Subject: Walk-behind glazing robot for the catalogue

We sell lifting gear from a catalogue to small glazing firms and hire yards. They keep asking for an electric glass vacuum lifter that one person can walk behind, so that two people no longer carry panes by hand. We expect to build 120 a year.

It must carry 500 kg of glass close in and 250 kg at full reach. Full reach means an upright pane 1.2 m ahead of the front wheels, or with its middle 2.8 m above the floor. The everyday pane is 2,400 x 1,200 mm and must be held inside its edges. Panes lie flat on 600 mm trestles or lean in racks, and go into walls and under roofs. So the glass has to face anywhere from straight down to straight up, with either side level. At the opening, the operator needs 40 mm of sideways correction each way without rolling the wheels.

Unloaded, the machine has to pass an opening 950 mm wide and 2,100 mm high, and fit a goods lift 3.5 m deep. Hirers' trailers limit it to 1,500 kg. It works outdoors on firm, level ground, drives at 4 km/h, runs on 24 V and recharges from a 230 V socket within ten hours.

If the power fails, the load must stay up, the glass must stay held, and the operator must be able to let it down. No single wrong press may release a pane. Site rules also ask that, after any one failure in the vacuum system, an upright pane is still held with a factor of 2.

Building one may cost us 19,000 euros, labour included. We are steel fabricators. There is no money for dies or moulds, and our laser stops at 25 mm plate.

**Design reasoning**

**What the glass asks of the machine**

1. **Load cases.** I put the boom pivot 1,240 mm up and the front axle 1,500 mm ahead of the steering axis. With the boom level and in, the glass hangs 2,215 mm from the pivot and 905 mm ahead of the axle. Run out, it is 700 mm further.
   - At the pivot, 500 kg gives 4.9 kN x 2.215 m = 10.9 kN m, and 250 kg run out gives 7.1 kN m.
   - About the axle they give 453 and 401 kg m.
   - At the pivot, 500 kg close in governs. About the axle the boom's own weight also moves out with the load, so both cases count.

2. **Counterweight, no front legs.** Legs under the pane would have to run as far forward as the glass, and the brief wants the glass 1.2 m ahead of the wheels. So the machine stands on two front wheels and one driven, steered rear wheel, with plate weights at the back. Two plates of 80 mm and six of 20 mm weigh about 360 kg. At 1.26 m behind the axle they give about 455 kg m, which alone balances the pane. Two fold-out arms, with castors 13 mm off the floor, catch a sideways tip.

**Reach within a 3.5 m lift**

3. **A telescopic boom.** A fixed boom that reaches 1.2 m ahead makes the machine about 3.6 m long with the frame edge-on and its long side level, which is too long. It would also hold the 500 kg 1.39 m ahead of the axle, which is 695 kg m instead of 453. A 700 mm stroke solves both.
   - The outer tube is 120 x 160 x 5 mm and the inner 100 x 140 x 6 mm, both S355.
   - The inner tube runs on 4.6 mm acetal pads and buttons in a 5 mm gap.
   - At full reach the payload presses the bottom pad with 9.7 kN, or 2.6 MPa.

4. **Oil for four motions.** One 2,000 W pump serves lift, telescope, tilt and side shift, and holding valves on the first three keep the load up without power.
   - The 63 mm lift cylinder pushes 43.6 kN at 14 MPa, which gives 20 kN m with the boom level. At 50 degrees it gives 15.8 kN m, where the load asks 9.5.
   - The 40 mm telescope cylinder pulls 9.0 kN, where the load asks 6.2.

**Turning the pane**

5. **A rocker and links for tilt.** Straight down to straight up takes 180 degrees of head movement. A cylinder acting directly on a crank loses its lever at the ends of such a swing. The 70 mm cylinder therefore drives a rocker and two bowed links on a 115 mm crank. It gives at least 3.3 kN m from -75 to 50 degrees, where the payload asks up to 2.3. At the two ends it gives 1,330 and 2,550 N m, where raising the load asks 1,110 and 1,850.

6. **Swing and rotation by hand.** The price decides this: two more powered axes would need actuators, valves and hoses at the boom's end.
   - A 20 mm lock pin holds the swing at 0 and 90 degrees each way. With the head swung and pitched over, the pane puts 4.9 kN x 280 / 60 mm = 23 kN on it, and the frame brings that to about 26 kN, or 54 MPa on two 12 mm lugs.
   - The frame turns on two tapered roller bearings and locks every 45 degrees.
   - A lost-motion ring stops it at half a turn each way, so the vacuum tubes cannot wind up.

7. **Six 300 mm cups in two circuits.** They cover 1,570 x 1,104 mm, which leaves 48 mm at each long edge of the everyday pane.
   - At -0.6 bar, on 276 mm of sealed diameter and with a friction of 0.5, six cups hold 10.8 kN on an upright pane. That is a factor of 2.2 at 500 kg.
   - Three cups hold 5.4 kN, a factor of only 1.1. A factor of 2 on one circuit would take twelve cups, which costs money and adds weight at the nose. Six in two circuits therefore fall short: a third cup on each crossbar and a third circuit must be added, so that six cups, and the factor of 2.2, remain when one circuit fails. Room under the hood for its pump, tank and valve block, the front tyre's load with about 8 kg more at the nose, and the friction on wet glass must still be checked: at 0.45 the factor is already under 2.
   - Each circuit has its own pump, tank and check valve. The cups vent only while two buttons, 266 mm apart, are both held.

**Placing and driving it**

8. **The chassis slides on its front axle.** A slide behind the glass would put its own weight ahead of the wheels. The axle carries about 1,400 kg. With a friction of 0.2 that takes 2.7 kN, and the 40 mm cylinder gives 12 kN over 50 mm each way.

9. **A bought drive wheel, steered by a tiller.** Rolling 1,800 kg at 3 % takes 530 N, or 79 N m at the 300 mm wheel. It is rated at 135. The steering shaft runs in two tapered roller bearings in one solid beam core, bored before welding.

10. **Hoses and leads.** Hoses loop round the boom pivot to two steel pipes on the boom's left, then run in free loops to the tilt cylinder. The pipes see 16 MPa x 9 / (2 x 1.5) = 48 MPa. Coiled vacuum tubes on the right take up the stroke. Two 12 V, 100 Ah batteries feed drive, pump and controls through a 150 A fuse. The alarm has its own fuse ahead of it.

**Making 120 a year without tooling**

- Plate to 20 mm: S355, or S235 for the outer weights and battery clamps, laser cut.
- Floor plate and shift arm, 40 mm: plasma cut, since they are too thick for the laser.
- Beam core and foot, swing knuckle and 80 mm weights: flame cut.
- Booms, frame and stabiliser arms: sawn tube, welded. The frame's three crossbars are bolted on.
- Pin and bush holes in paired cheeks and plates: bored or reamed in line after welding, so that heat cannot spoil their alignment.
- Pins: 42CrMo4, turned, hardened and tempered, ground. All but the boom's pivot pin and the tiller pin are hard chromed.
- Greased bushes: turned phosphor bronze.
- Hood and boxes: DC01 sheet of 2 and 3 mm, laser cut, then folded or rolled where needed.
- Bought: cylinders, valves, power pack, wheels, bearings, cups, vacuum gear, electrics and tiller head.

**Assembly and service**

1. Weld and paint the chassis, booms, head and frame, then press in the bushes.
2. Fit the shift cylinder, guides, axle and front wheels. Tighten the guides with the axle in place, so that it lines them up.
3. Fit the steering and drive, then the counterweights and stabilisers.
4. Add the lift cylinder, the gear under the hood and both boxes.
5. Slide the booms together and pin them to mast and cylinder.
6. Add the tilt linkage, frame, cups and tiller.
7. Lay hoses and leads, bleed, test and close the hood.

For service, four screws free the hood, and the batteries lift straight out.

**Against the brief**

- 500 kg in, 250 kg out: met on cylinder forces. Stability is to be tested. I estimate that it tips at 1,170 kg in and 580 kg out, boom level. At the lift pin the payload bends the outer boom with 4.9 kN x 1.745 m = 8.6 kN m, about 71 MPa against a yield of 355. Own weight, welds and fatigue are still to be worked out.
- Reach: met, 1,415 mm ahead of the front tyres.
- Height: met, 3.20 m to the pane's middle.
- Everyday pane held inside its edges: met.
- Flat pane at 600 mm: met, with the boom 8 degrees below level.
- Facing down to up, either side level: met. Straight up needs the boom at 30 degrees or more, straight down at 30 degrees or less with the everyday pane's long side across the machine, and lower still with it fore and aft.
- Sideways correction: the slide gives 50 mm each way, but "without rolling the wheels" is missed. The rear wheel has no slide, so it must scrub, or the machine turns by about 2 degrees and the front wheels roll about 12 mm. It will turn: rolling the front wheels takes only 1,400 kg x 9.81 x 3 % x 0.35 / 1.5 = 96 N at the rear wheel, which grips far harder. The slide must instead go between chassis and glass, and tipping, the front tyre's load and the tilt cylinder's force at both ends be worked out again with its weight and depth there.
- Opening and lift: met, at 838 mm over the hub caps (886 mm if both folded castors swivel outward), 1,899 mm high and 3,131 mm long with the frame edge-on and the tiller up.
- Mass: met as drawn, 1,300 kg. The third circuit and the moved slide must fit in the 200 kg left.
- Speed and supply: met, 4.0 km/h on 24 V.
- Outdoors: not shown. The panel's buttons, key switch, beacon and battery meter need an IP rating, and the boxes a spray test.
- One operator: not shown until the hand force to swing and turn a 500 kg pane is worked out.
- Recharge: 100 Ah / 15 A = 6.7 h at full current. The slower last part is to be tested.
- Power failure: valves hold the load, and a pull knob on the right rear bulkhead lowers the boom. How long the tanks hold the glass is to be tested.
- Single wrong press: met.
- Factor of 2 after one vacuum failure: missed above about 275 kg.
- Cost: not costed. Parts and labour must be added up against the 19,000 euros before release. Hand-set swing and rotation and no tooling serve it; the added cups and circuit do not.

Trade-offs and open points:

- With the head swung, the limiter allows 500 kg only with the boom up to 20 degrees, then 230 kg at 35 and 80 kg at 50.
- One front tyre may bear an estimated 1,021 kg of its 1,040. That is too close for an estimate, and the added cups and slide will load it further: a tyre with a higher rating must be chosen.
- A stabiliser arm may reach an estimated 175 MPa, where S355 yields at 355.
- With the head straight and the frame turned 45 or 90 degrees, the frame can touch the telescope cylinder in the last 5 degrees of down tilt. The load limiter must be set to stop the tilt short of them, which it does not do yet; straight down then needs the boom at 25 degrees or less.

The model that follows does not yet have the third vacuum circuit, the moved slide, front tyres with a higher rating, the limiter's tilt stop or IP-rated panel controls; all must come before release.

design.py (build123d, millimetres) builds the pieces and their assembly, and ends with product, the parts list, where each made piece names the folder of its shop programs. Its other words: bodies: what moves as one, the first standing still; joins: how the copies of a body hold; joints: a tree, each at 0 in the pose drawn; stops: copies that meet at the end of a range; loops: pins that close a linkage; followers: pushed along until they touch; rolls: how it runs on the floor; springs: their two ends; cables: drawn only; order: each copy with the way it comes from, and how far; show: about six seconds of the product at work; along: threaded on before the wire is fixed; pushed: stays until it is moved on; carries: the load of its use; yearly: how many are made in a year; spec: the ratings, loads, sizes and flows of such a product; drives: what moves each axis; tools: tool points with their payload. Part 1 of 5:

FILE: design.py
"""Electric glass vacuum lifter: a walk-behind glazing robot for 500 kg. x to its right, y forward, z up."""

import math
from collections import defaultdict
from functools import cache

from build123d import *


# ---- Pose and ranges
LUFF, LUFF_RANGE = 33, (-20, 50)  # boom above level
REACH, STROKE = 690, 700  # inner boom run out
TILT, TILT_RANGE = -25, (-120, 60)  # head against the boom
SHIFT = 50  # each way
STEER, TILLER_FALL, SWING, ARM_SWING, LEVER_THROW = 90, 60, 90, 90, 12

# ---- Chassis
FLOOR_Z, FLOOR_T = 130, 40
DECK = FLOOR_Z + FLOOR_T
HALF, SIDE_T, WALL_T = 315, 6, 10
INSIDE = HALF - SIDE_T
BODY_FRONT, BULKHEAD_FOOT, BULKHEAD_LEAN = 1285, 547, 13
WINDOW, WINDOW_R = (185, 505, 150, 90), 35  # hose window in each rear bulkhead: x, height, width, depth
FRONT_PORTS, PORT_D = [(152, 400), (50, 400)], 24  # shift hoses
INLET_AT, ISOLATOR_AT, LOWERING_AT = ((255, h) for h in (82, 143, 215))  # in the right rear bulkhead, facing the operator
DRAINS, DRAIN_D = [(0, 560), (-270, 1240), (270, 1240)], 14
CORE_HALF, SPINE_T = 50, 8
SPINE = CORE_HALF + SPINE_T
BEAM_REAR, BEAM_FRONT, BEAM_BOTTOM, BEAM_TOP = -115, 460, 335, 540
ARCH_KNEE, ARCH_FOOT, ARCH_R = 192, 352, 200
PIVOT, MAST_R = (190, 1240), 100
MAST_REAR = ((200, BEAM_TOP), (100, 1180))
MAST_FRONT = ((445, 735), (300, 1190))
LIFT_FOOT = (685, 240)
DRIVE_PORT, DRIVE_PORT_D = 170, 22  # cable way through the beam
WEIGHT_BOLTS, WEIGHT_T, OUTER_WEIGHTS = [(-56, 434), (265, 434)], (80, 20), 3
CHEEK_X, CHEEK_T, TONGUE_END = 180, 20, 1440

# ---- Hood and nose cover
SKIN = 2
ARCH_CENTRE, SKIRT_R, HOOD_R, HOOD_SCREW_R = (410, -950), 1612, 1645, 1626
HOOD_MID, HOOD_SPAN, HOOD_SCREWS = 16.3, 15.8, (2, 31)  # degrees from upright
SHOULDER_RISE, SHOULDER_SLOPE, SHOULDER_R, SEAM = 52, 38, 2072, 0.1
HOOD_SLOT, HOOD_SLOT_END = 126, 10  # width; degrees from upright to the centre of its end
NOSE_LINE = [(1290, 478), (1430, 432), (1570, 360), (1618, 290), (1618, 200)]
NOSE_SCREWS = [(1350, 370), (1578, 270)]

# ---- Front axle
AXLE_Y, TYRE_D, TYRE_W, TRACK = 1500, 380, 110, 700
AXLE_Z, AXLE_D, AXLE_HALF = TYRE_D / 2, 50, 381
GUIDE_X, GUIDE_D, GUIDE_L, GUIDE_BORE = 170, 80, 60, 60
GUIDE_FLANGE, GUIDE_PCD, GUIDE_LAND, WIPER_T = (118, 12), 100, 3, 7
AXLE_BUSH_L, AXLE_PLAY, GUIDE_NIPPLE = 35, 0.3, 49  # short and easy, so that the axle may bend in it
COLLAR_L, COLLAR_PIN = 20, 8
HUB_X, HUB_D, HUB_L, HUB_FLANGE = 303, 96, 86, (35, 47, 166)
WHEEL_BEARING = (50, 80, 16)  # ISO 15: 6010
WHEEL_BEARINGS, WHEEL_PCD, RIM_T, HUB_CAP_H = (305, 365), 140, 8, 26
RIM_PLACES, WHEEL_BOLTS = 12, (0, 2, 6, 8)  # four places round the rim take the wheel bolts, the rest hold its halves together
SHIFT_Z, SHIFT_ARM_X, SHIFT_ARM_T, SHIFT_ARM_W, SHIFT_ARM_FOOT, SHIFT_SCREWS = 290, -100, 40, 90, 42, 76
SHIFT_BORE, SHIFT_LEAD_IN, SHIFT_HOLE, SHIFT_FLOAT = AXLE_D + 0.05, 1, 18, 0.2  # the arm fits the axle closely, and the rod's stud floats in it

# ---- Stabilisers
# To work, an arm is unpinned, turned over and pinned swung out; its castor then hangs 13 mm over the floor.
# Where a castor takes over from a front wheel it bears up to 580 kg; the pin hands that moment to the two lugs as a push and a pull.
ARM_PIVOT, ARM_Z, ARM_TUBE, ARM_WALL, ARM_TAIL, ARM_L = (375, 1110), 181, 60, 5, 50, 595
LUG_T, LUG_ENDS, LUG_PLAY, ARM_LOCK, ARM_SCREW = 20, (-80, 58), 1, 35, 21
ARM_PIN, LOCK_PIN, DROP_PLAY, DROP_L, ARM_BLOCK, BACKING_H = 24, 10, 0.5, 115, (48, 100), 62
CASTOR_U, CASTOR_D, CASTOR_H, CASTOR_PLATE, CASTOR_PAD_T = 545, 100, 128, (85, 100, 6), 10
CASTOR_BOLTS = [(x, y) for x in (-30, 30) for y in (-40, 40)]

# ---- Drive, steering and tiller
DRIVE_D, DRIVE_W, DRIVE_TOP = 300, 100, 317
DRIVE_BOLTS, DRIVE_EDGE = [(x, y) for x in (-96, 64) for y in (-64, 64)], 12  # reached from below, beside tyre and motor
TAPER_BEARING, LARGE_BEARING = (40, 68, 19, 14.5), (50, 80, 20, 15.5)  # ISO 355: 32008 and 32010
SEAL_D, SEAL_T, STEER_NUT = 65, 8, (58, 22)
FLANGE_T, STEER_STOP, STOP_HEAD = 12, 140, 18
STEER_SEATS, STEER_BORE, SHAFT_WAIST = (33, 42), 50, 46  # depth of the lower and upper seat, and what lies between
SHAFT_D, SHAFT_SHOULDER, SHAFT_NECK, SHAFT_TOP = 36, 630, 30, 678
WELD_BEVEL = 4
STEM_FOOT, STEM_SPIGOT = 556, (20, 16)  # shaft and stem are turned apart and welded
FOOT_W, FOOT_L, FOOT_H, FOOT_T, FOOT_BOLT, CHEEK_BOLT = 42, 60, 50, 6, 655, 22
TILLER_HINGE, TILLER_TUBE, TILLER_CRANK, TILLER_ARM, TILLER_TOE, TILLER_POST = (-33, 715), 40, 43, 170, 22, 470
TILLER_STOP_D, TILLER_SWITCH, TILLER_HEEL = 16, (-62, 755), 64
SWITCH_SCREWS = [(-63, 738), (-45, 756)]
SPRING_ANCHOR, SPRING_ARM, SPRING_ANGLE = (108, 668), 40, 30
ANCHOR_L, HOOK_HOLE, HOOK_EYE_R = 20, 7.5, 9
HEAD_SCREWS, TILLER_PORT, TILLER_DRAIN = (15, 45), 95, 74

# ---- Booms: u along the boom from its pivot, w square to it
BOOM_W, BOOM_H, BOOM_WALL, BOOM_MID, BOOM_TAIL, BOOM_MOUTH = 120, 160, 5, 190, -115, 1270
BOOM_BOTTOM, BOOM_TOP = BOOM_MID - BOOM_H / 2, BOOM_MID + BOOM_H / 2
TAIL_END, TAIL_BEVEL = -188, 50
COLLAR_U, COLLAR_LOBE, SILL_U, SILL_T = 60, 30, 50, 20
PLATE_T = 12
LIFT_PIN, RAM_PIN, CHEEK_TIE = (470, -22), (143, 50), (468, 328)
CHEEK_SLOT = (505, 120, 50)  # slot weld in each lift cheek: place, length, width
SENSOR_AT, SENSOR, SENSOR_SCREWS, SENSOR_HOOK = (-150, 190), (70, 56, 68), (43, 0), (15, 12)  # inside the tail
LEAD_D, CLIP_HOLE, CLIP_H = 5, 6.5, 7  # sensor leads and their clips
BOOM_CLIP, MAST_CLIP, LEAD_LOOP = (42, -40), (370, -25), 95  # the two ends of the service loop round the pivot, and its radius
INNER_W, INNER_H, INNER_WALL, INNER_TAIL, INNER_MITRE = 100, 140, 6, -110, 35
PLUG_AT, PLUG_D, PLUG_T, PLUG_SINK = (250, 20), 50, 5, 1  # in the inner boom's left wall: back from its mitre, above its middle
PAD_W, PAD_L, PAD_T, PAD_SCREWS, PAD_ROWS = 70, 58, 4.6, 30, (0, -24, 24)  # pads and buttons are faced to suit their tubes
BUTTON_D, BUTTON_PEG, BUTTON_U = 72, 25, (40, 120)  # two in a row on top
PIPE_PITCH, PIPE_D, PIPE_ENDS, REAR_CLAMP = 46, 12, (65, 1280), 105
PIPE_CLAMP, PIPE_NIP = (54, 72, 15), 1  # seat and clamp alike, and the gap that their screw draws on
PIPE_X = BOOM_W / 2 + PLATE_T + PIPE_CLAMP[2] + PIPE_NIP / 2
TUBE_CLAMP, TUBE_COVER, TUBE_PITCH, CLAMP_PAD = (30, 36, 27), 3, 20, 40  # DIN 3015-3 group 1, on one M6 screw
TUBE_X = BOOM_W / 2 + PLATE_T + TUBE_CLAMP[2] / 2
HOSE_D, VACUUM_D, COIL_R = 13, 8, 25
COIL_CLAMP, NOSE_CLAMP, BOOM_COIL, COIL_PITCH = 700, (-350, 30), (18, 30), 46  # the two ends of the coiled tubes; their radius and turns; their spacing

# ---- Nose and tilt linkage: from the tilt pin
TILT_PIN = (1750, 67)  # on the boom, run in
ROCKER_PIN, NOSE_TIE, TILT_ANCHOR, RAM_END = (-247, 37), (-101, 19), (-863, 283), (-455, RAM_PIN[1] - TILT_PIN[1])
INNER_END, NOSE_BACK, NOSE_ARM = -395, -476, (-945, 252, 314)
ROCKER_L, LINK_L, LINK_BOW, LINK_W, LINK_T, CRANK_R, CRANK_ANGLE = 268, 360, 70, 58, 20, 115, 73
LINK_X, FORK_X, HUB_HALF = 7.5, 28, 47

# ---- Pins and bushes
PIN_D, PIVOT_D, PIN_PLAY, PRESS, CUP_PRESS, RING_PRESS = 25, 40, 0.05, 0.05, 0.04, 0.015
CAP_T, BOSS_D, EYE_W = 8, 50, 40
BUSH_D, BUSH_L, BUSH_FLANGE, SIDE_PLAY = 32, 22, 2.5, 0.5
KEEPER_T, KEEPER_REACH, KEEPER_FLATS, PEG_D = 8, 45, 18, 8  # under the right cap
KEEPERS = {(0, 0): 160, LIFT_FOOT: 180, LIFT_PIN: 90, RAM_PIN: 160, RAM_END: 45, TILT_ANCHOR: 0, ROCKER_PIN: 90, NOSE_TIE: 135}  # the way each points
BANJO_H, BANJO_L, BANJO_THREAD = 20, 62, 10
BUSH_OVER = 0.04  # bought bushes over their H7 seats
PIVOT_BOSS_D, PIVOT_BUSH_D = 100, 48  # a wall so thick that its welds leave the bore true

# ---- Swing, rotation and frame: depths back from the glass
KINGPIN, KINGPIN_DEPTH, KNUCKLE_T, KNUCKLE_R, KNUCKLE_TAIL, BRACKET_EDGE = (185, 40), 280, 50, 40, 145, 93
SWING_INDEX, SWING_PIN, SWING_HOLE, SWING_LIFT = 60, 20, 20.25, 100  # the lock pin passes through both lugs and the knuckle
SWING_LUG_R, SWING_LUG_W = 82, 200
SWING_TAB, SWING_SWITCH = (20, 92), (26, 40, 12)  # the switch finds the lower lug's tab when the head is straight
HEAD_GEAR, SWITCH_FEET, INCLINOMETER_FEET = (0, -118), (0, 8), (0, 18)  # under and on the knuckle's tail
KINGPIN_D, KINGPIN_BUSH = 35, (39, 24, 47, 2)  # ISO 3547 flanged bush: seat, length in it, flange
DISC_D, DISC_T, DISC_DEPTH, ROTATION_INDEX, ROTATION_STEPS = 245, 15, 174, 96, 8
SPINDLE_HEAD, HUB_PCD, HUB_SPIGOT, HUB_RIM, HUB_LAND = (90, 7), 122, 98, (144, 12), 5
STOP_RING, STOP_TAB, STOP_PINS, DOWEL = (142, 6), 16, (60, 78), (10, 18)  # the pins' radii in centre plate and rotation plate
DOWEL_OVER, DOWEL_SEAT = 0.01, 9.97  # ISO 2338: m6, pressed into a hole reamed small
PLUNGER_PIN, PLUNGER_THREAD, PLUNGER_LIFT, INDEX_HOLE = 16, (24, 2), 20, 16.5
TUBE, TUBE_WALL, BAR_DEPTH = 50, 4, 55
BAR_L, BAR_PITCH, CUP_PITCH, CUP_D = 970, 635, 804, 300
RAIL_L, RAIL_PITCH, UPRIGHT_X, CENTRE_W = 1370, 340, 460, 530
RAIL_DEPTH, CENTRE_DEPTH = BAR_DEPTH + TUBE, BAR_DEPTH + 2 * TUBE
CLAMP_T, CLAMP_W, CLAMP_BOLTS = 6, 84, 61
CRUSH_D, CRUSH_WALL, SLEEVE_PLAY = 18, 3, 0.25
CUP_SEAT, CUP_FORK, CUP_NIPPLE = 33, 35, (100, 42)
CUP_POCKET, CUP_FLOAT, CUP_PLAY = 25, 10, 0.2
MANIFOLD_X, MANIFOLD_Z, MANIFOLD_SCREWS, MANIFOLD_PORTS = 205, 14, (20, 45), (110, 150, 190)
PANE = (2400, 1200, 10)

# ---- Boxes on the mast
BOX_REAR, BOX_FRONT, BOX_Z, BOX_H, BOX_T, BOX_LIP = 120, 420, 750, 300, 3, 24
VALVE_DEPTH, CONTROL_DEPTH = 173, 150
BOX_SCREWS = [(215, 790), (370, 790), (175, 1015), (310, 1015)]
COVER_SCREWS = [(y, z) for y in (BOX_REAR + 15, BOX_FRONT - 15) for z in (BOX_Z + 15, BOX_Z + BOX_H / 2, BOX_Z + BOX_H - 15)]
VALVE_AT, VALVE_SCREWS, LEVER_X, LEVER_PITCH = (278, 930), 150, 145, 39
ELBOW_X, ELBOW_Z = [210, 170, 130, 90], (862, 822)
VALVE_HATCH, CONTROL_HATCH, HATCH = (120, 330), (150, 330), (70, 120)  # opening in each box floor
PANEL_HOLE, DIAL_HOLE = 22.3, 52.3  # IEC 60947-5-1: 22 mm; 2 inch instruments
CONTROLS = {"Stop button": (100, 195), "Suction button": (100, 290), "Key switch": (155, 270), "Release button": (155, 215), "Alarm beacon": (100, 378)}
SECOND_RELEASE = (145, 880)  # in the front wall, over 260 from the first, so that it takes two hands
VACUUM_OUTLETS = [(158, 145), (186, 145)]
METER_AT = (110, 985)
GAUGES, LEVER_STOP = [(110, 163), (190, 163)], (150, 1005)  # on the valve box, by the levers
GASKET_T, GASKET_GAP = 3, 2
PANEL_T, CONTROLLER_AT, CONTACTOR_AT, BOARD_AT = 6, (275, 848), (365, 946), (230, 952)
BRANCH_FUSES, HOLDER_SCREWS = {"Control fuse": (304, 946), "Traction fuse": (329, 946)}, 34
BOARD_L, BOARD_W, BOARD_HOLES, BOARD_LIFT = 120, 100, [(x, y) for x in (-55, 55) for y in (-45, 45)], 8
SOCKETS = {
    "supply": (-38, 40), "release": (-17, 40), "second release": (4, 40), "suction": (23, 40), "beacon": (39, 40),
    "pump A": (-43, -40), "valve A": (-18, -40), "valve B": (18, -40), "pump B": (43, -40),
}

# ---- Under the hood; nothing lies over the batteries, which lift straight out
BATTERY, BATTERY_AT, BATTERY_RODS = (175, 330, 212), (178, 920), 204
SHELF_BOLTS, SHELF_Y, SHELF_Z, SHELF_L, SHELF_W = [(647, 453), (735, 453)], 627, 422, 240, 215
SHELF_GEAR = {"Vacuum tank": ((-160, 0), (0, 108)), "Vacuum pump": ((-72, 60), (0, 50)), "Vacuum valve block": ((-72, -62), (0, 44))}
PACK_AT, PACK_SCREWS = (-45, 1186), (0, 75)
PUMP_DRIVER_AT, CONTROLLER_SCREWS = (-75, 395), (78, 0)  # on the front bulkhead, which takes its heat
FLOOR_GEAR = {  # middle, screws, their size
    "Charger": ((184, 620), (108, 0), 6), "Load limiter": ((-184, 620), (92, 0), 6), "Main fuse": ((25, 1025), (0, 52), 6),
    "Charger fuse": ((25, 880), (0, HOLDER_SCREWS), 5), "Alarm fuse": ((-25, 1025), (0, HOLDER_SCREWS), 5),
}
EARTH_AT = (285, 708)

PITCH = {3: 0.5, 4: 0.7, 5: 0.8, 6: 1, 8: 1.25, 10: 1.5, 12: 1.75, 16: 2, 20: 2.5}
X, Y, Z = Vector(1, 0, 0), Vector(0, 1, 0), Vector(0, 0, 1)
CUT = Mode.SUBTRACT
BASE = (Align.CENTER, Align.CENTER, Align.MIN)


# ================================================================ Geometry
def sin(a):
    return math.sin(math.radians(a))


def cos(a):
    return math.cos(math.radians(a))


def tan(a):
    return math.tan(math.radians(a))


def polar(r, a, centre=(0, 0)):
    return centre[0] + r * cos(a), centre[1] + r * sin(a)


def bearing(a, b):
    return math.degrees(math.atan2(b[1] - a[1], b[0] - a[0]))


def pair(centre, offset):
    return [(centre[0] + s * offset[0], centre[1] + s * offset[1]) for s in (-1, 1)]


def square(side):
    return [(x * side / 2, y * side / 2) for x in (-1, 1) for y in (-1, 1)]


def circle_of(d, count, start=0):
    return [polar(d / 2, start + 360 * k / count) for k in range(count)]


def knuckle_pin(tilt):
    """The pin that the rocker, the links and the tilt cylinder share."""
    crank = polar(CRANK_R, CRANK_ANGLE + tilt)
    span = math.dist(ROCKER_PIN, crank)
    spread = math.degrees(math.acos((ROCKER_L**2 + span**2 - LINK_L**2) / (2 * ROCKER_L * span)))
    return polar(ROCKER_L, bearing(ROCKER_PIN, crank) + spread, ROCKER_PIN)


def lift_pin(luff):
    return polar(math.hypot(*LIFT_PIN), luff + bearing((0, 0), LIFT_PIN), PIVOT)


def bulkhead_y(z):
    return BULKHEAD_FOOT - (z - DECK) * tan(BULKHEAD_LEAN)


def on_arch(r, a, centre=ARCH_CENTRE):
    return polar(r, 90 - a, centre)


CROWN_CENTRE = on_arch(SHOULDER_RISE, HOOD_MID)
CROWN_HALF = HALF - SHOULDER_RISE / tan(SHOULDER_SLOPE)
SHOULDER_W = SHOULDER_RISE / sin(SHOULDER_SLOPE)
LIFT_LENGTHS = [math.dist(LIFT_FOOT, lift_pin(a)) for a in LUFF_RANGE]
TILT_LENGTHS = [math.dist(TILT_ANCHOR, knuckle_pin(a)) for a in TILT_RANGE[::-1]]
RAM_CLOSED = TILT_PIN[0] + RAM_END[0] - RAM_PIN[0]
TILLER_KNEE = polar(TILLER_ARM, 90 + TILLER_CRANK, TILLER_HINGE)
TILLER_STOP = polar((TILLER_TUBE + TILLER_STOP_D) / 2 / cos(TILLER_FALL / 2), 180 + TILLER_CRANK + TILLER_FALL / 2, TILLER_HINGE)
SPRING_EYE = polar(SPRING_ARM, SPRING_ANGLE, TILLER_HINGE)
SPRING_LEAN = bearing(SPRING_ANCHOR, SPRING_EYE)
ANCHOR_PIN = polar(-ANCHOR_L, SPRING_LEAN, SPRING_ANCHOR)
TILLER_SPRING = dict(wire=5, outer=34, coils=15, free=116, fitted=124)
SPRING_ENDS = [polar((math.dist(SPRING_ANCHOR, SPRING_EYE) + s * TILLER_SPRING["fitted"]) / 2, SPRING_LEAN, SPRING_ANCHOR) for s in (-1, 1)]
VALVE_BOLTS = pair(VALVE_AT, (VALVE_SCREWS / 2, 0))
GUIDE_BOLTS, HUB_BOLTS = circle_of(GUIDE_PCD, 4, 45), circle_of(HUB_PCD, 6, 30)
RIM_CIRCLE = circle_of(WHEEL_PCD, RIM_PLACES, 15)
WHEEL_HOLES = [RIM_CIRCLE[k] for k in WHEEL_BOLTS]
LEVER_Y = [VALVE_AT[0] + (k - 1.5) * LEVER_PITCH for k in range(4)]


# ================================================================ Features
def outline(*corners):
    """A sketch through corners (x, y) or (x, y, radius)."""
    with BuildSketch() as sketch:
        Polygon(*[c[:2] for c in corners], align=None)
        for c in corners:
            if len(c) > 2 and c[2]:
                fillet(sketch.vertices().sort_by_distance((*c[:2], 0))[0], c[2])
    return sketch.sketch


def belt(*discs):
    """A sketch drawn tight, anticlockwise, round discs (x, y, radius)."""
    runs = []
    for a, b in zip(discs, discs[1:] + discs[:1]):
        side = bearing(a, b) - 90 + math.degrees(math.asin((a[2] - b[2]) / math.dist(a[:2], b[:2])))
        runs.append((polar(a[2], side, a), polar(b[2], side, b), side, b))
    with BuildSketch() as sketch:
        with BuildLine():
            for (start, end, side, disc), after in zip(runs, runs[1:] + runs[:1]):
                Line(start, end)
                if disc[2]:
                    ThreePointArc(end, polar(disc[2], side + (after[2] - side) % 360 / 2, disc), after[0])
        make_face()
    return sketch.sketch


def folded(line, t, r):
    """The section of a sheet of thickness t, bent with inside radius r along a centre line."""
    sides = {1: [], -1: []}
    for k, p in enumerate(line):
        before, after = bearing(line[k - 1], p) if k else bearing(p, line[1]), bearing(p, line[k + 1]) if k + 1 < len(line) else bearing(line[-2], p)
        turn = (after - before + 180) % 360 - 180
        for s in sides:
            sides[s].append((*polar(s * t / 2 / cos(turn / 2), before + turn / 2 + 90, p), 0 if not turn else r if s * turn > 0 else r + t))
    return outline(*sides[-1], *sides[1][::-1])


def hollow_section(w, h, wall):
    """EN 10219 tube."""
    with BuildSketch() as sketch:
        RectangleRounded(w, h, 2 * wall)
        RectangleRounded(w - 2 * wall, h - 2 * wall, wall, mode=CUT)
    return sketch.sketch


def turn(*profile, on=Plane.XY, mode=Mode.ADD):
    """Revolves corners (radius, height) about the normal of a plane."""
    upright = Plane(on.origin, on.x_dir, -on.y_dir)
    revolve(upright * outline(*profile), Axis(on.origin, on.z_dir), mode=mode)


def sleeve(inner, outer, z0, z1, c=0.5):
    """Corners of a ring with broken edges."""
    a, b = inner / 2, outer / 2
    return [(a + c, z0), (b - c, z0), (b, z0 + c), (b, z1 - c), (b - c, z1), (a + c, z1), (a, z1 - c), (a, z0 + c)]


def holes(d, *points):
    with Locations(*points):
        Hole(d / 2)


def sunk_holes(d, head, z, *points):
    with Locations(*[(*p, z) for p in points]):
        CounterSinkHole(d / 2, head / 2, counter_sink_angle=90)


def rod(d, a, b, mode=Mode.ADD):
    a, b = Vector(a), Vector(b)
    with Locations(Plane(a, z_dir=b - a)):
        Cylinder(d / 2, (b - a).length, align=BASE, mode=mode)


def block(x, y, z, r=0, mode=Mode.ADD):
    """A box between three pairs of coordinates, its upright edges rounded."""
    corners = [(x[0], y[0], r), (x[1], y[0], r), (x[1], y[1], r), (x[0], y[1], r)]
    extrude(Plane.XY.offset(z[0]) * outline(*corners), z[1] - z[0], dir=Z, mode=mode)


def hexagon(flats, z0, z1, mode=Mode.ADD):
    extrude(Plane.XY.offset(z0) * outline(*circle_of(flats / cos(30), 6)), z1 - z0, dir=Z, mode=mode)


def tapped(m, depth, at, way):
    """A blind tapped hole, with the tapping drill's run-out and point."""
    core, end = (m - PITCH[m]) / 2, depth + 3 * PITCH[m]
    turn((0, 0), (m / 2, 0), (m / 2, depth), (core, depth), (core, end), (0, end + core * tan(31)), on=Plane(at, z_dir=way), mode=CUT)


def peg_at(pin_at):
    return polar(KEEPER_REACH, KEEPERS[pin_at], pin_at)


def peg_holes(*pins):
    """Blind, from a cheek's right face, for the pegs of the pin keepers."""
    r = PEG_D / 2
    for pin_at in pins:
        turn((0, 0), (r, 0), (r, KEEPER_T), (0, KEEPER_T + r * tan(31)), on=Plane((*peg_at(pin_at), PLATE_T), z_dir=-Z), mode=CUT)


def plate(sketch, t):
    extrude(sketch, t, dir=Z)


def rectangle(x, y, r=0):
    return outline((x[0], y[0], r), (x[1], y[0], r), (x[1], y[1], r), (x[0], y[1], r))


def about(size):
    return -size / 2, size / 2


def mitre(z, angle):
    """Saws a tube off above a plane that crosses its axis at z and rises toward +y."""
    split(bisect_by=Plane((0, 0, z), X, (0, -sin(angle), cos(angle))), keep=Keep.BOTTOM)


# ================================================================ Chassis weldment
FLOOR_TAPS = {
    8: [p for s in (-1, 1) for p in pair((s * BATTERY_AT[0], BATTERY_AT[1]), (BATTERY_RODS / 2, 0))] + pair(PACK_AT, PACK_SCREWS),
    6: [p for centre, offset, m in FLOOR_GEAR.values() if m == 6 for p in pair(centre, offset)] + [EARTH_AT],
    5: [p for centre, offset, m in FLOOR_GEAR.values() if m == 5 for p in pair(centre, offset)],
}


@cache
def make_floor_plate():
    half = [(130, 355, 250), (INSIDE, 455, 90), (INSIDE, BODY_FRONT), (CHEEK_X, BODY_FRONT), (CHEEK_X, TONGUE_END)]
    with BuildPart() as p:
        plate(outline(*half, *[(-c[0], *c[1:]) for c in half[::-1]]), FLOOR_T)
        holes(10, *pair((0, BODY_FRONT), (CHEEK_X, 0)))  # corner reliefs
        holes(DRAIN_D, *DRAINS)
        for m, spots in FLOOR_TAPS.items():
            for spot in spots:
                tapped(m, 2 * m + 2, (*spot, FLOOR_T), -Z)
    return p.part


def bearing_seat(taper, depth):
    """Corners of a cup's seat from its mouth inward, with a relief for the cage behind it."""
    seat, relief = (taper[1] - CUP_PRESS) / 2, taper[1] / 2 - 5
    return [(seat + 0.5, 0), (seat, 0.5), (seat, depth), (relief, depth), (relief, depth + 4), (STEER_BORE / 2, depth + 4)]


@cache
def make_beam_core():
    """The solid rear beam, bored for the steering bearings before it is welded in."""
    height = BEAM_TOP - BEAM_BOTTOM
    lower, upper = bearing_seat(LARGE_BEARING, STEER_SEATS[0]), bearing_seat(TAPER_BEARING, STEER_SEATS[1])
    with BuildPart() as p:
        block((-CORE_HALF, CORE_HALF), (BEAM_REAR, BEAM_FRONT), (0, height))
        turn((0, 0), *lower, *[(r, height - z) for r, z in upper[::-1]], (0, height), mode=CUT)
        tapped(12, 20, (0, STEER_STOP, 0), Z)  # steering stop
        holes(DRIVE_PORT_D, (0, DRIVE_PORT))
        for y, z in WEIGHT_BOLTS:
            for s in (-1, 1):
                tapped(20, 28, (s * CORE_HALF, y, z - BEAM_BOTTOM), -s * X)
    return p.part


@cache
def make_beam_foot():
    with BuildPart() as p:
        plate(outline((ARCH_KNEE + 12, BEAM_BOTTOM), (ARCH_FOOT + 12, DECK), (BEAM_FRONT, DECK), (BEAM_FRONT, BEAM_BOTTOM)), 2 * CORE_HALF)
    return p.part


def underside():
    return [(BEAM_REAR, BEAM_TOP), (BEAM_REAR, BEAM_BOTTOM), (ARCH_KNEE, BEAM_BOTTOM, ARCH_R)]


@cache
def make_spine_plate():
    """One side of the rear beam, the mast and the lift cylinder's foot."""
    front, rear = polar(MAST_R, 15, PIVOT), polar(MAST_R, 189, PIVOT)
    with BuildPart() as p:
        with BuildSketch():
            add(outline(*underside(), (ARCH_FOOT, DECK), (750, DECK), (750, 300, 40), (520, 420, 60), (MAST_FRONT[0][0] + 12, MAST_FRONT[0][1], 60), front, rear, (MAST_REAR[0][0] - 10, BEAM_TOP, 20)))
            with Locations(PIVOT):
                Circle(MAST_R)
        extrude(amount=SPINE_T)
        holes(PIVOT_BOSS_D + 0.4, PIVOT)
        holes(PIN_D, LIFT_FOOT)
        holes(22, *WEIGHT_BOLTS)
        holes(8, *BOX_SCREWS, *VALVE_BOLTS)
        holes(PEG_D, peg_at(LIFT_FOOT))
    return p.part


def strip(length, width, t):
    with BuildPart() as p:
        plate(rectangle((0, length), about(width)), t)
    return p.part


@cache
def make_mast_rear_plate():
    return strip(round(math.dist(*MAST_REAR)), 2 * CORE_HALF, SPINE_T)


@cache
def make_mast_front_plate():
    with BuildPart() as p:
        add(strip(round(math.dist(*MAST_FRONT)), 2 * CORE_HALF, SPINE_T))
        holes(CLIP_HOLE, MAST_CLIP)
    return p.part


@cache
def make_battery_tray():
    with BuildPart() as p:
        with BuildSketch():
            RectangleRounded(BATTERY[0] + 22, BATTERY[1] + 22, 12)
            RectangleRounded(BATTERY_RODS + 26, BATTERY[1] / 2, 12)
            RectangleRounded(BATTERY[0] + 1, BATTERY[1] + 1, 6, mode=CUT)
        extrude(amount=SPINE_T)
        holes(10, *pair((0, 0), (BATTERY_RODS / 2, 0)))
    return p.part


@cache
def make_pivot_boss():
    with BuildPart() as p:
        turn(*sleeve(PIVOT_BUSH_D, PIVOT_BOSS_D, 0, 2 * SPINE))
        rod(5, (0, 0, SPINE), (-PIVOT_BOSS_D, 0, SPINE), CUT)  # grease way
        rod(6, (10 - PIVOT_BOSS_D / 2, 0, SPINE), (-PIVOT_BOSS_D, 0, SPINE), CUT)
    return p.part


def pin_boss(length):
    with BuildPart() as p:
        turn(*sleeve(PIN_D, BOSS_D, 0, length))
    return p.part


@cache
def make_short_boss():
    return pin_boss(CORE_HALF - EYE_W / 2 - 1)


@cache
def make_long_boss():
    return pin_boss(BOOM_W / 2 - EYE_W / 2 - 1)


def rear_bulkhead():
    with BuildPart() as p:
        plate(outline((SPINE, 0), (INSIDE, 0), (INSIDE, 537, 60), (CROWN_HALF, 584, 60), (SPINE, 584)), WALL_T)
        with BuildSketch():
            with Locations(WINDOW[:2]):
                RectangleRounded(*WINDOW[2:], WINDOW_R)
        extrude(amount=WALL_T, mode=CUT)
    return p.part


@cache
def make_rear_bulkhead():
    return rear_bulkhead()


@cache
def make_right_rear_bulkhead():
    with BuildPart() as p:
        add(rear_bulkhead())
        holes(PANEL_HOLE, INLET_AT, LOWERING_AT)
        holes(DIAL_HOLE, ISOLATOR_AT)
    return p.part


@cache
def make_front_bulkhead():
    half = [(INSIDE, DECK), (INSIDE, 440), (CROWN_HALF - 4, 494)]
    with BuildPart() as p:
        plate(outline(*half, *[(-x, z) for x, z in half[::-1]]), WALL_T)
        holes(PORT_D, *FRONT_PORTS)
        holes(5, *pair(PUMP_DRIVER_AT, CONTROLLER_SCREWS))
    return p.part


@cache
def make_side_plate():
    r = HOOD_R - 4
    front, rear = (BODY_FRONT, ARCH_CENTRE[1] + math.sqrt(r**2 - (BODY_FRONT - ARCH_CENTRE[0]) ** 2)), on_arch(r, 0.6)
    with BuildPart() as p:
        with BuildSketch():
            with BuildLine():
                Polyline(rear, (bulkhead_y(DECK), DECK), (bulkhead_y(DECK), FLOOR_Z), (BODY_FRONT, FLOOR_Z), front)
                RadiusArc(front, rear, -r)
            make_face()
        extrude(amount=SIDE_T)
        holes(6, *[on_arch(HOOD_SCREW_R, a) for a in HOOD_SCREWS])
        holes(9, *SHELF_BOLTS)
    return p.part


def nose_cheek():
    with BuildPart() as p:
        plate(outline((BODY_FRONT, FLOOR_Z), (1570, FLOOR_Z, 30), (1605, 180, 30), (1605, 285, 20), (1560, 348, 20), (BODY_FRONT, 440)), CHEEK_T)
        holes(GUIDE_D + 0.4, (AXLE_Y, AXLE_Z))
        holes(8, *[(AXLE_Y + y, AXLE_Z + z) for y, z in GUIDE_BOLTS])
        holes(6, *NOSE_SCREWS)
    return p.part


@cache
def make_left_nose_cheek():
    return nose_cheek()


@cache
def make_right_nose_cheek():
    with BuildPart() as p:
        add(nose_cheek())
        sunk_holes(11, 22.4, CHEEK_T, *pair((AXLE_Y, SHIFT_Z), (SHIFT_SCREWS / 2, 0)))
    return p.part


GUIDE_SEAT = CHEEK_X + CHEEK_T - GUIDE_X


@cache
def make_axle_guide():
    """Screwed to the cheek with the axle in place. A wiper at each end shuts in bush and grease."""
    a, b, land, (flange, t) = GUIDE_BORE / 2, GUIDE_D / 2, AXLE_D / 2 + 2, GUIDE_FLANGE
    with BuildPart() as p:
        turn((a + 0.5, 0), (b - 1, 0), (b, 1), (b, GUIDE_SEAT), (flange / 2, GUIDE_SEAT), (flange / 2, GUIDE_SEAT + t), (b, GUIDE_SEAT + t), (b, GUIDE_L - 1), (b - 1, GUIDE_L),
             (a + 0.5, GUIDE_L), (a, GUIDE_L - 0.5), (a, WIPER_T + GUIDE_LAND), (land, WIPER_T + GUIDE_LAND), (land, WIPER_T), (a, WIPER_T), (a, 0.5))
        holes(9, *GUIDE_BOLTS)
        rod(6, (0, 0, GUIDE_NIPPLE), (GUIDE_D, 0, GUIDE_NIPPLE), CUT)
    return p.part


@cache
def make_stabiliser_lug():
    wall, (rear, front) = HALF - ARM_PIVOT[0], LUG_ENDS
    with BuildPart() as p:
        plate(outline((wall, rear), (-15, rear, 10), (ARM_TUBE / 2, -30, 20), (ARM_TUBE / 2, front, 15), (wall, front)), LUG_T)
        holes(ARM_PIN + DROP_PLAY, (0, 0))
        holes(LOCK_PIN + DROP_PLAY, (0, ARM_LOCK), (-ARM_LOCK, 0))
    return p.part


@cache
def make_lug_backing():
    """Stands on the floor plate, inside the wall that the upper lug presses on."""
    with BuildPart() as p:
        plate(rectangle(LUG_ENDS, (0, BACKING_H)), LUG_T)
    return p.part


@cache
def make_stabiliser_stop():
    """Meets the arm folded, and its tail swung out."""
    with BuildPart() as p:
        plate(rectangle((-70, -ARM_TUBE / 2), about(ARM_TUBE + 2 * LUG_PLAY)), ARM_PIVOT[0] - HALF - ARM_TUBE / 2)
    return p.part


def counterweight(t):
    with BuildPart() as p:
        plate(outline(*underside(), (ARCH_FOOT - 2, DECK + 2), (bulkhead_y(DECK + 2) - 4, DECK + 2), (bulkhead_y(BEAM_TOP) - 4, BEAM_TOP)), t)
        holes(22, *WEIGHT_BOLTS)
    return p.part


@cache
def make_inner_counterweight():
    return counterweight(WEIGHT_T[0])


@cache
def make_outer_counterweight():
    return counterweight(WEIGHT_T[1])


# ================================================================ Hood and nose cover
@cache
def make_hood_skirt():
    ends = (HOOD_MID - HOOD_SPAN, HOOD_MID + HOOD_SPAN)
    top = [on_arch(HOOD_R, a) for a in ends]
    bottom = [(y, ARCH_CENTRE[1] + math.sqrt(SKIRT_R**2 - (y - ARCH_CENTRE[0]) ** 2)) for y in (top[0][0] + 8, top[1][0])]
    with BuildPart() as p:
        with BuildSketch():
            with BuildLine():
                RadiusArc(*top, HOOD_R)
                RadiusArc(*bottom, SKIRT_R)
                Line(top[0], bottom[0])
                Line(top[1], bottom[1])
            make_face()
        extrude(amount=SKIN)
        holes(7, *[on_arch(HOOD_SCREW_R, a) for a in HOOD_SCREWS])
    return p.part


SHOULDER_HALF = HOOD_R * sin(HOOD_SPAN)
SHOULDER_BOW = HOOD_R * (1 - cos(HOOD_SPAN)) * sin(SHOULDER_SLOPE)


@cache
def make_hood_shoulder():
    """The bevel between skirt and crown: a bowed strip, rolled about an axis along y."""
    half_angle = math.degrees(math.asin(SHOULDER_HALF / SHOULDER_R))
    axis = Axis((0, 0, -SHOULDER_R), Y)
    with BuildPart() as p:
        section = Plane.YZ * rectangle((-2 * SHOULDER_BOW, 2 * SHOULDER_W), (0, SKIN))
        revolve(section.rotate(axis, -half_angle), axis, 2 * half_angle)
        with BuildSketch():
            with BuildLine():
                wide = SHOULDER_HALF + 2
                for y in (SEAM, SHOULDER_W - SEAM):
                    ThreePointArc((-wide, y - SHOULDER_BOW * (wide / SHOULDER_HALF) ** 2), (0, y), (wide, y - SHOULDER_BOW * (wide / SHOULDER_HALF) ** 2))
                for x in (-wide, wide):
                    Line(*[(x, y - SHOULDER_BOW * (wide / SHOULDER_HALF) ** 2) for y in (SEAM, SHOULDER_W - SEAM)])
            make_face()
        extrude(amount=100, both=True, mode=Mode.INTERSECT)
    return p.part


@cache
def make_hood_crown():
    """Rolled about an axis along y; +x is forward, and the slot for the lift cylinder opens to the rear."""
    axis = Axis((0, 0, -HOOD_R), Y)
    with BuildPart() as p:
        section = Plane.YZ * rectangle((-CROWN_HALF, CROWN_HALF), (0, SKIN))
        revolve(section.rotate(axis, -HOOD_SPAN), axis, 2 * HOOD_SPAN)
        with BuildSketch(Plane.XY.rotated((0, HOOD_SLOT_END - HOOD_MID, 0)).shift_origin((0, 0, 0)).move(Pos(HOOD_R * sin(HOOD_SLOT_END - HOOD_MID), 0, HOOD_R * (cos(HOOD_SLOT_END - HOOD_MID) - 1)))):
            SlotCenterPoint((-300, 0), (0, 0), HOOD_SLOT)
        extrude(amount=100, both=True, mode=CUT)
    return p.part


@cache
def make_nose_cover():
    with BuildPart() as p:
        plate(folded(NOSE_LINE, SKIN, 3), 2 * (CHEEK_X + CHEEK_T))
    return p.part


@cache
def make_nose_skirt():
    with BuildPart() as p:
        plate(outline(*NOSE_LINE, (1590, 200), (1545, 262, 20), (1440, 262, 20), (1400, 235, 20), (NOSE_LINE[0][0], 235)), SKIN)
        holes(7, *NOSE_SCREWS)
    return p.part


# ================================================================ Pins, caps and bushes
def pin(length, d=PIN_D, m=10):
    r = (d - PIN_PLAY) / 2
    with BuildPart() as p:
        turn((0, 0), (r - 1, 0), (r, 1), (r, length - 1), (r - 1, length), (0, length))
        tapped(m, 2 * m + 2, (0, 0, 0), Z)
        tapped(m, 2 * m + 2, (0, 0, length), -Z)
    return p.part


FLATS_L = KEEPER_T + 0.5


def keyed_pin(grip, d=PIN_D, m=10):
    """Its end stands out of the cheek, with two flats for the keeper."""
    r, end, length = (d - PIN_PLAY) / 2, (PIN_D - PIN_PLAY) / 2, grip + KEEPER_T
    shoulder = [(r, grip - 1), (r - 1, grip), (end, grip)] if d > PIN_D else []
    with BuildPart() as p:
        turn((0, 0), (r - 1, 0), (r, 1), *shoulder, (end, length - 1), (end - 1, length), (0, length))
        for s in (-1, 1):
            block(about(d), sorted((s * KEEPER_FLATS / 2, s * d)), (length - FLATS_L, length), mode=CUT)
        tapped(m, 2 * m + 2, (0, 0, 0), Z)
        tapped(m, 2 * m + 2, (0, 0, length), -Z)
    return p.part


@cache
def make_pin_keeper():
    """Holds a pin to its cheek, so that only the bushes turn on it."""
    with BuildPart() as p:
        plate(belt((0, 0, 24), (KEEPER_REACH, 0, 14)), KEEPER_T)
        with BuildSketch():
            Circle(PIN_D / 2 + 0.2)
            Rectangle(2 * PIN_D, KEEPER_FLATS + 0.3, mode=Mode.INTERSECT)
            with Locations((KEEPER_REACH, 0)):
                SlotCenterToCenter(3, PEG_D + 0.6)
        extrude(amount=KEEPER_T, mode=CUT)
    return p.part


@cache
def make_pivot_pin():
    return keyed_pin(BOOM_W + 2 * PLATE_T, PIVOT_D)


@cache
def make_boom_pin():
    return keyed_pin(BOOM_W + 2 * PLATE_T)


@cache
def make_foot_pin():
    return keyed_pin(2 * SPINE)


@cache
def make_nose_pin():
    return keyed_pin(INNER_W + 2 * PLATE_T)


@cache
def make_link_pin():
    return pin(2 * (FORK_X + PLATE_T))


SWING_GAP = KNUCKLE_T / 2 + KINGPIN_BUSH[3] + SIDE_PLAY
SWING_HALF = SWING_GAP + PLATE_T


@cache
def make_kingpin():
    return pin(2 * SWING_HALF, KINGPIN_D)


@cache
def make_tiller_pin():
    return pin(FOOT_W + 2 * FOOT_T, 16, 6)


def cap(d, t=CAP_T, bore=11, head=22.4):
    with BuildPart() as p:
        turn((bore / 2, 0), (d / 2, 0), (d / 2, t - 1), (d / 2 - 1, t), (head / 2, t), (bore / 2, t - (head - bore) / 2))
    return p.part


@cache
def make_pin_cap():
    return cap(48)


@cache
def make_pivot_cap():
    return cap(57)


@cache
def make_tie_cap():
    return cap(36)


@cache
def make_tiller_cap():
    return cap(22, 5, 6.6, 13.4)


@cache
def make_weight_cap():
    return cap(57, 10, 22, 36)


def flanged_bush(bore, d, length, flange_d, flange_t):
    """The flange lies above z = 0. The bore closes to its size as the bush is pressed in."""
    a, b = (bore + PRESS) / 2, (d + PRESS) / 2
    with BuildPart() as p:
        turn((a + 0.5, flange_t), (a, flange_t - 0.5), (a, -length), (b - 0.5, -length), (b, 0.5 - length), (b, 0), (flange_d / 2, 0), (flange_d / 2, flange_t))
    return p.part


@cache
def make_flanged_bush():
    return flanged_bush(PIN_D, BUSH_D, BUSH_L, 42, BUSH_FLANGE)


@cache
def make_pivot_bush():
    return flanged_bush(PIVOT_D, PIVOT_BUSH_D, 40, 62, BOOM_W / 2 - SPINE - SIDE_PLAY)


@cache
def make_axle_bush():
    with BuildPart() as p:
        turn(*sleeve(AXLE_D + AXLE_PLAY + PRESS, GUIDE_BORE + PRESS, 0, AXLE_BUSH_L))
    return p.part


# ================================================================ Front axle
@cache
def make_axle():
    with BuildPart() as p:
        rod(AXLE_D, (0, 0, -AXLE_HALF), (0, 0, AXLE_HALF))
        for s in (-1, 1):
            tapped(10, 20, (0, 0, s * AXLE_HALF), -s * Z)
            z = s * (WHEEL_BEARINGS[0] - COLLAR_L + COLLAR_PIN)
            rod(COLLAR_PIN, (0, -AXLE_D, z), (0, AXLE_D, z), CUT)
        rod(12.5, (0, -AXLE_D, SHIFT_ARM_X + SHIFT_ARM_T / 2), (0, AXLE_D, SHIFT_ARM_X + SHIFT_ARM_T / 2), CUT)
    return p.part


@cache
def make_shift_arm():
    """Its bore hands the moment of the cylinder's offset thrust to the axle."""
    rise, half = SHIFT_Z - AXLE_Z, SHIFT_ARM_W / 2
    with BuildPart() as p:
        plate(outline((-half, -SHIFT_ARM_FOOT, 15), (half, -SHIFT_ARM_FOOT, 15), (half, 40), (22, rise + 22, 15), (-22, rise + 22, 15), (-half, 40)), SHIFT_ARM_T)
        sunk_holes(SHIFT_BORE, SHIFT_BORE + 2 * SHIFT_LEAD_IN, SHIFT_ARM_T, (0, 0))
        holes(SHIFT_HOLE, (0, rise))
        rod(12.5, (0, -SHIFT_ARM_FOOT, SHIFT_ARM_T / 2), (0, 0, SHIFT_ARM_T / 2), CUT)
        tapped(12, 52, (0, 0, SHIFT_ARM_T / 2), Y)
    return p.part


@cache
def make_axle_collar():
    a = AXLE_D / 2 + 0.05
    with BuildPart() as p:
        turn((a + 0.5, 0), (34, 0), (35, 1), (35, 16), (29, 16), (29, COLLAR_L), (a + 0.5, COLLAR_L), (a, COLLAR_L - 0.5), (a, 0.5))
        rod(COLLAR_PIN, (0, -40, COLLAR_PIN), (0, 40, COLLAR_PIN), CUT)
    return p.part


@cache
def make_bearing_spacer():
    with BuildPart() as p:
        turn(*sleeve(AXLE_D + 0.4, 58, 0, WHEEL_BEARINGS[1] - WHEEL_BEARINGS[0] - WHEEL_BEARING[2]))
    return p.part


@cache
def make_wheel_hub():
    seat, r = (WHEEL_BEARING[1] - RING_PRESS) / 2, HUB_D / 2
    low, high = WHEEL_BEARINGS[0] + WHEEL_BEARING[2] - HUB_X, WHEEL_BEARINGS[1] - HUB_X
    z0, z1, flange = HUB_FLANGE
    with BuildPart() as p:
        turn((seat + 0.5, 0), (r - 1, 0), (r, 1), (r, z0), (flange / 2, z0), (flange / 2, z1), (r, z1), (r, HUB_L - 1), (r - 1, HUB_L),
             (seat + 0.5, HUB_L), (seat, HUB_L - 0.5), (seat, high), (36.5, high), (36.5, low), (seat, low), (seat, 0.5))
        holes(12, *WHEEL_HOLES)
    return p.part


# ================================================================ Stabilisers
def arm_pin_holes():
    for d, z in ((ARM_PIN, 0), (LOCK_PIN, -ARM_LOCK)):
        rod(d + DROP_PLAY, (0, -ARM_TUBE, z), (0, ARM_TUBE, z), CUT)


@cache
def make_stabiliser_arm():
    with BuildPart() as p:
        extrude(Plane.XY.offset(-ARM_TAIL) * hollow_section(ARM_TUBE, ARM_TUBE, ARM_WALL), ARM_TAIL + ARM_L)
        arm_pin_holes()
        rod(9, (0, 0, -ARM_SCREW), (ARM_TUBE, 0, -ARM_SCREW), CUT)
    return p.part


@cache
def make_stabiliser_block():
    """Fills the arm's tail, so that both pins bear on solid steel. Its screw draws it to one wall for welding."""
    (width, length), wall = ARM_BLOCK, ARM_TUBE / 2 - ARM_WALL
    with BuildPart() as p:
        block((wall - width, wall), about(width), (-ARM_TAIL, length - ARM_TAIL), ARM_WALL - 1)
        arm_pin_holes()
        tapped(8, 14, (wall, 0, -ARM_SCREW), -X)
    return p.part


@cache
def make_castor_pad():
    with BuildPart() as p:
        plate(rectangle(about(CASTOR_PLATE[0]), about(CASTOR_PLATE[1]), 8), CASTOR_PAD_T)
        holes(8, *CASTOR_BOLTS)
    return p.part


# ================================================================ Steering and tiller
STEER_BEARING_FOOT = BEAM_BOTTOM + STEER_SEATS[0] - LARGE_BEARING[2]
STEER_BEARING_TOP = BEAM_TOP - STEER_SEATS[1] + TAPER_BEARING[2]
STEER_THREAD = (STEER_BEARING_TOP + STEER_NUT[1] + 2 - DRIVE_TOP, STEER_BEARING_TOP - 2 - DRIVE_TOP)
DRIVE_X, DRIVE_Y = ((low - DRIVE_EDGE, high + DRIVE_EDGE) for low, high in zip(DRIVE_BOLTS[0], DRIVE_BOLTS[-1]))


@cache
def make_steering_flange():
    """Its two ears meet the stop screw under the beam."""
    wide, face, (rear, front) = STEER_STOP + 8, -STOP_HEAD / 2, DRIVE_Y
    left, right = ([(x, front, DRIVE_EDGE), (x, face), (s * wide, face), (s * wide, -30, 8), (x, rear, DRIVE_EDGE)] for s, x in zip((-1, 1), DRIVE_X))
    with BuildPart() as p:
        plate(outline(*left, *right[::-1]), FLANGE_T)
        holes(LARGE_BEARING[0] + 0.3, (0, 0))
        holes(10, *DRIVE_BOLTS)
    return p.part

@cache
def make_steering_shaft():
    """Passes right through its flange, and is welded on both sides. Its collar carries seal and lower bearing; M40 x 1.5 for the nut."""
    lower, collar, waist, upper = LARGE_BEARING[0] / 2, SEAL_D / 2, SHAFT_WAIST / 2, TAPER_BEARING[0] / 2
    shaft, spigot = SHAFT_D / 2, (STEM_SPIGOT[0] - PIN_PLAY) / 2
    foot, nut, shoulder = STEER_BEARING_FOOT - DRIVE_TOP, STEER_THREAD[0], STEM_FOOT - DRIVE_TOP
    low, high, top = foot + LARGE_BEARING[2] + 1, BEAM_TOP - STEER_SEATS[1] - 5 - DRIVE_TOP, shoulder + STEM_SPIGOT[1] - 2
    with BuildPart() as p:
        turn((0, 0), (lower - WELD_BEVEL, 0), (lower, WELD_BEVEL), (lower, FLANGE_T), (collar, FLANGE_T), (collar, foot - 1), (collar - 1, foot), (lower, foot),
             (lower, low), (waist, low + 2), (waist, high - 3), (upper, high), (upper, nut - 1), (upper - 1, nut), (shaft, nut), (shaft, shoulder - WELD_BEVEL),
             (shaft - WELD_BEVEL, shoulder), (spigot, shoulder), (spigot, top - 1), (spigot - 1, top), (0, top))
    return p.part


@cache
def make_steering_stem():
    shaft, neck = SHAFT_D / 2, (SHAFT_NECK - PIN_PLAY) / 2
    shoulder, top = SHAFT_SHOULDER - STEM_FOOT, SHAFT_TOP - STEM_FOOT
    with BuildPart() as p:
        turn((0, 0), (shaft - WELD_BEVEL, 0), (shaft, WELD_BEVEL), (shaft, shoulder - 1), (shaft - 1, shoulder), (neck, shoulder), (neck, top - 1), (neck - 1, top), (0, top))
        turn((0, 0), (STEM_SPIGOT[0] / 2, 0), (STEM_SPIGOT[0] / 2, STEM_SPIGOT[1]), (0, STEM_SPIGOT[1] + STEM_SPIGOT[0] / 2 * tan(31)), mode=CUT)
        rod(10, (-SHAFT_D, 0, FOOT_BOLT - STEM_FOOT), (SHAFT_D, 0, FOOT_BOLT - STEM_FOOT), CUT)
    return p.part


@cache
def make_tiller_block():
    with BuildPart() as p:
        Box(FOOT_W, FOOT_L, FOOT_H, align=BASE)
        holes(SHAFT_NECK, (0, 0))
        rod(10.2, (-FOOT_W, 0, FOOT_BOLT - SHAFT_SHOULDER), (FOOT_W, 0, FOOT_BOLT - SHAFT_SHOULDER), CUT)
        rod(8, (-FOOT_W, CHEEK_BOLT, FOOT_BOLT - SHAFT_SHOULDER), (FOOT_W, CHEEK_BOLT, FOOT_BOLT - SHAFT_SHOULDER), CUT)
    return p.part


@cache
def make_tiller_cheek():
    with BuildPart() as p:
        plate(outline((-38, SHAFT_SHOULDER, 8), (40, SHAFT_SHOULDER, 30), (140, 640, 12), (140, 678, 12), (25, 688, 60), (-8, 740, 40), (-58, 780, 15), (-88, 750, 15), (-62, 680, 40)), FOOT_T)
        holes(16, TILLER_HINGE)
        holes(10.5, (0, FOOT_BOLT))
        holes(TILLER_STOP_D + 0.2, TILLER_STOP, ANCHOR_PIN)
        holes(12, TILLER_SWITCH)
        holes(9, (CHEEK_BOLT, FOOT_BOLT))
        holes(5, *SWITCH_SCREWS)
    return p.part


@cache
def make_switch_cover():
    """Shuts the hole in the left cheek through which the tiller switch is set."""
    with BuildPart() as p:
        plate(belt((*TILLER_SWITCH, 11), *[(*screw, 7) for screw in SWITCH_SCREWS]), SKIN)
        holes(5.5, *SWITCH_SCREWS)
    return p.part


@cache
def make_tiller_stop():
    with BuildPart() as p:
        Cylinder(TILLER_STOP_D / 2, FOOT_W + 2 * FOOT_T, align=BASE)
    return p.part


@cache
def make_tiller_arm():
    with BuildPart() as p:
        extrude(Plane.XY.offset(TILLER_HEEL) * hollow_section(TILLER_TUBE, TILLER_TUBE, 3), TILLER_ARM)
        mitre(TILLER_ARM, -TILLER_CRANK / 2)
        rod(5, (0, 0, TILLER_DRAIN), (0, -TILLER_TUBE, TILLER_DRAIN), CUT)
        rod(14, (0, 0, TILLER_PORT), (0, TILLER_TUBE, TILLER_PORT), CUT)
    return p.part


@cache
def make_tiller_post():
    """From its top down to the knee."""
    with BuildPart() as p:
        extrude(hollow_section(TILLER_TUBE, TILLER_TUBE, 3), TILLER_POST + TILLER_TUBE)
        mitre(TILLER_POST, TILLER_CRANK / 2)
        for z in HEAD_SCREWS:
            rod(9, (0, 0, z), (TILLER_TUBE, 0, z), CUT)
    return p.part


@cache
def make_tiller_heel():
    """Solid, since it meets the stop close by the hinge."""
    with BuildPart() as p:
        block(about(TILLER_TUBE), about(TILLER_TUBE), (-TILLER_TOE, TILLER_HEEL))
        rod(18, (-TILLER_TUBE, 0, 0), (TILLER_TUBE, 0, 0), CUT)
    return p.part


@cache
def make_spring_lug():
    eye = polar(SPRING_ARM, SPRING_ANGLE - TILLER_CRANK)
    with BuildPart() as p:
        plate(belt((TILLER_TUBE / 2, 8, 0), (*eye, HOOK_EYE_R), (TILLER_TUBE / 2, 60, 0)), FOOT_T)
        holes(HOOK_HOLE, eye)
    return p.part


@cache
def make_spring_anchor():
    with BuildPart() as p:
        plate(belt((0, 0, HOOK_EYE_R), (-ANCHOR_L, 0, TILLER_STOP_D / 2 + FOOT_T)), FOOT_T)
        holes(HOOK_HOLE, (0, 0))
        holes(TILLER_STOP_D + 0.2, (-ANCHOR_L, 0))
    return p.part


def coil_spring(wire, outer, fitted, **_):
    with BuildPart() as p:
        Cylinder(outer / 2, fitted, align=BASE)
        holes(outer - 2 * wire, (0, 0))
    return p.part


@cache
def make_tiller_spring():
    return coil_spring(**TILLER_SPRING)


# ================================================================ Outer boom
PAD_U = BOOM_MOUTH - COLLAR_U / 2
PAD_HOLES = [(u, row) for row in PAD_ROWS for u in about(PAD_SCREWS)]
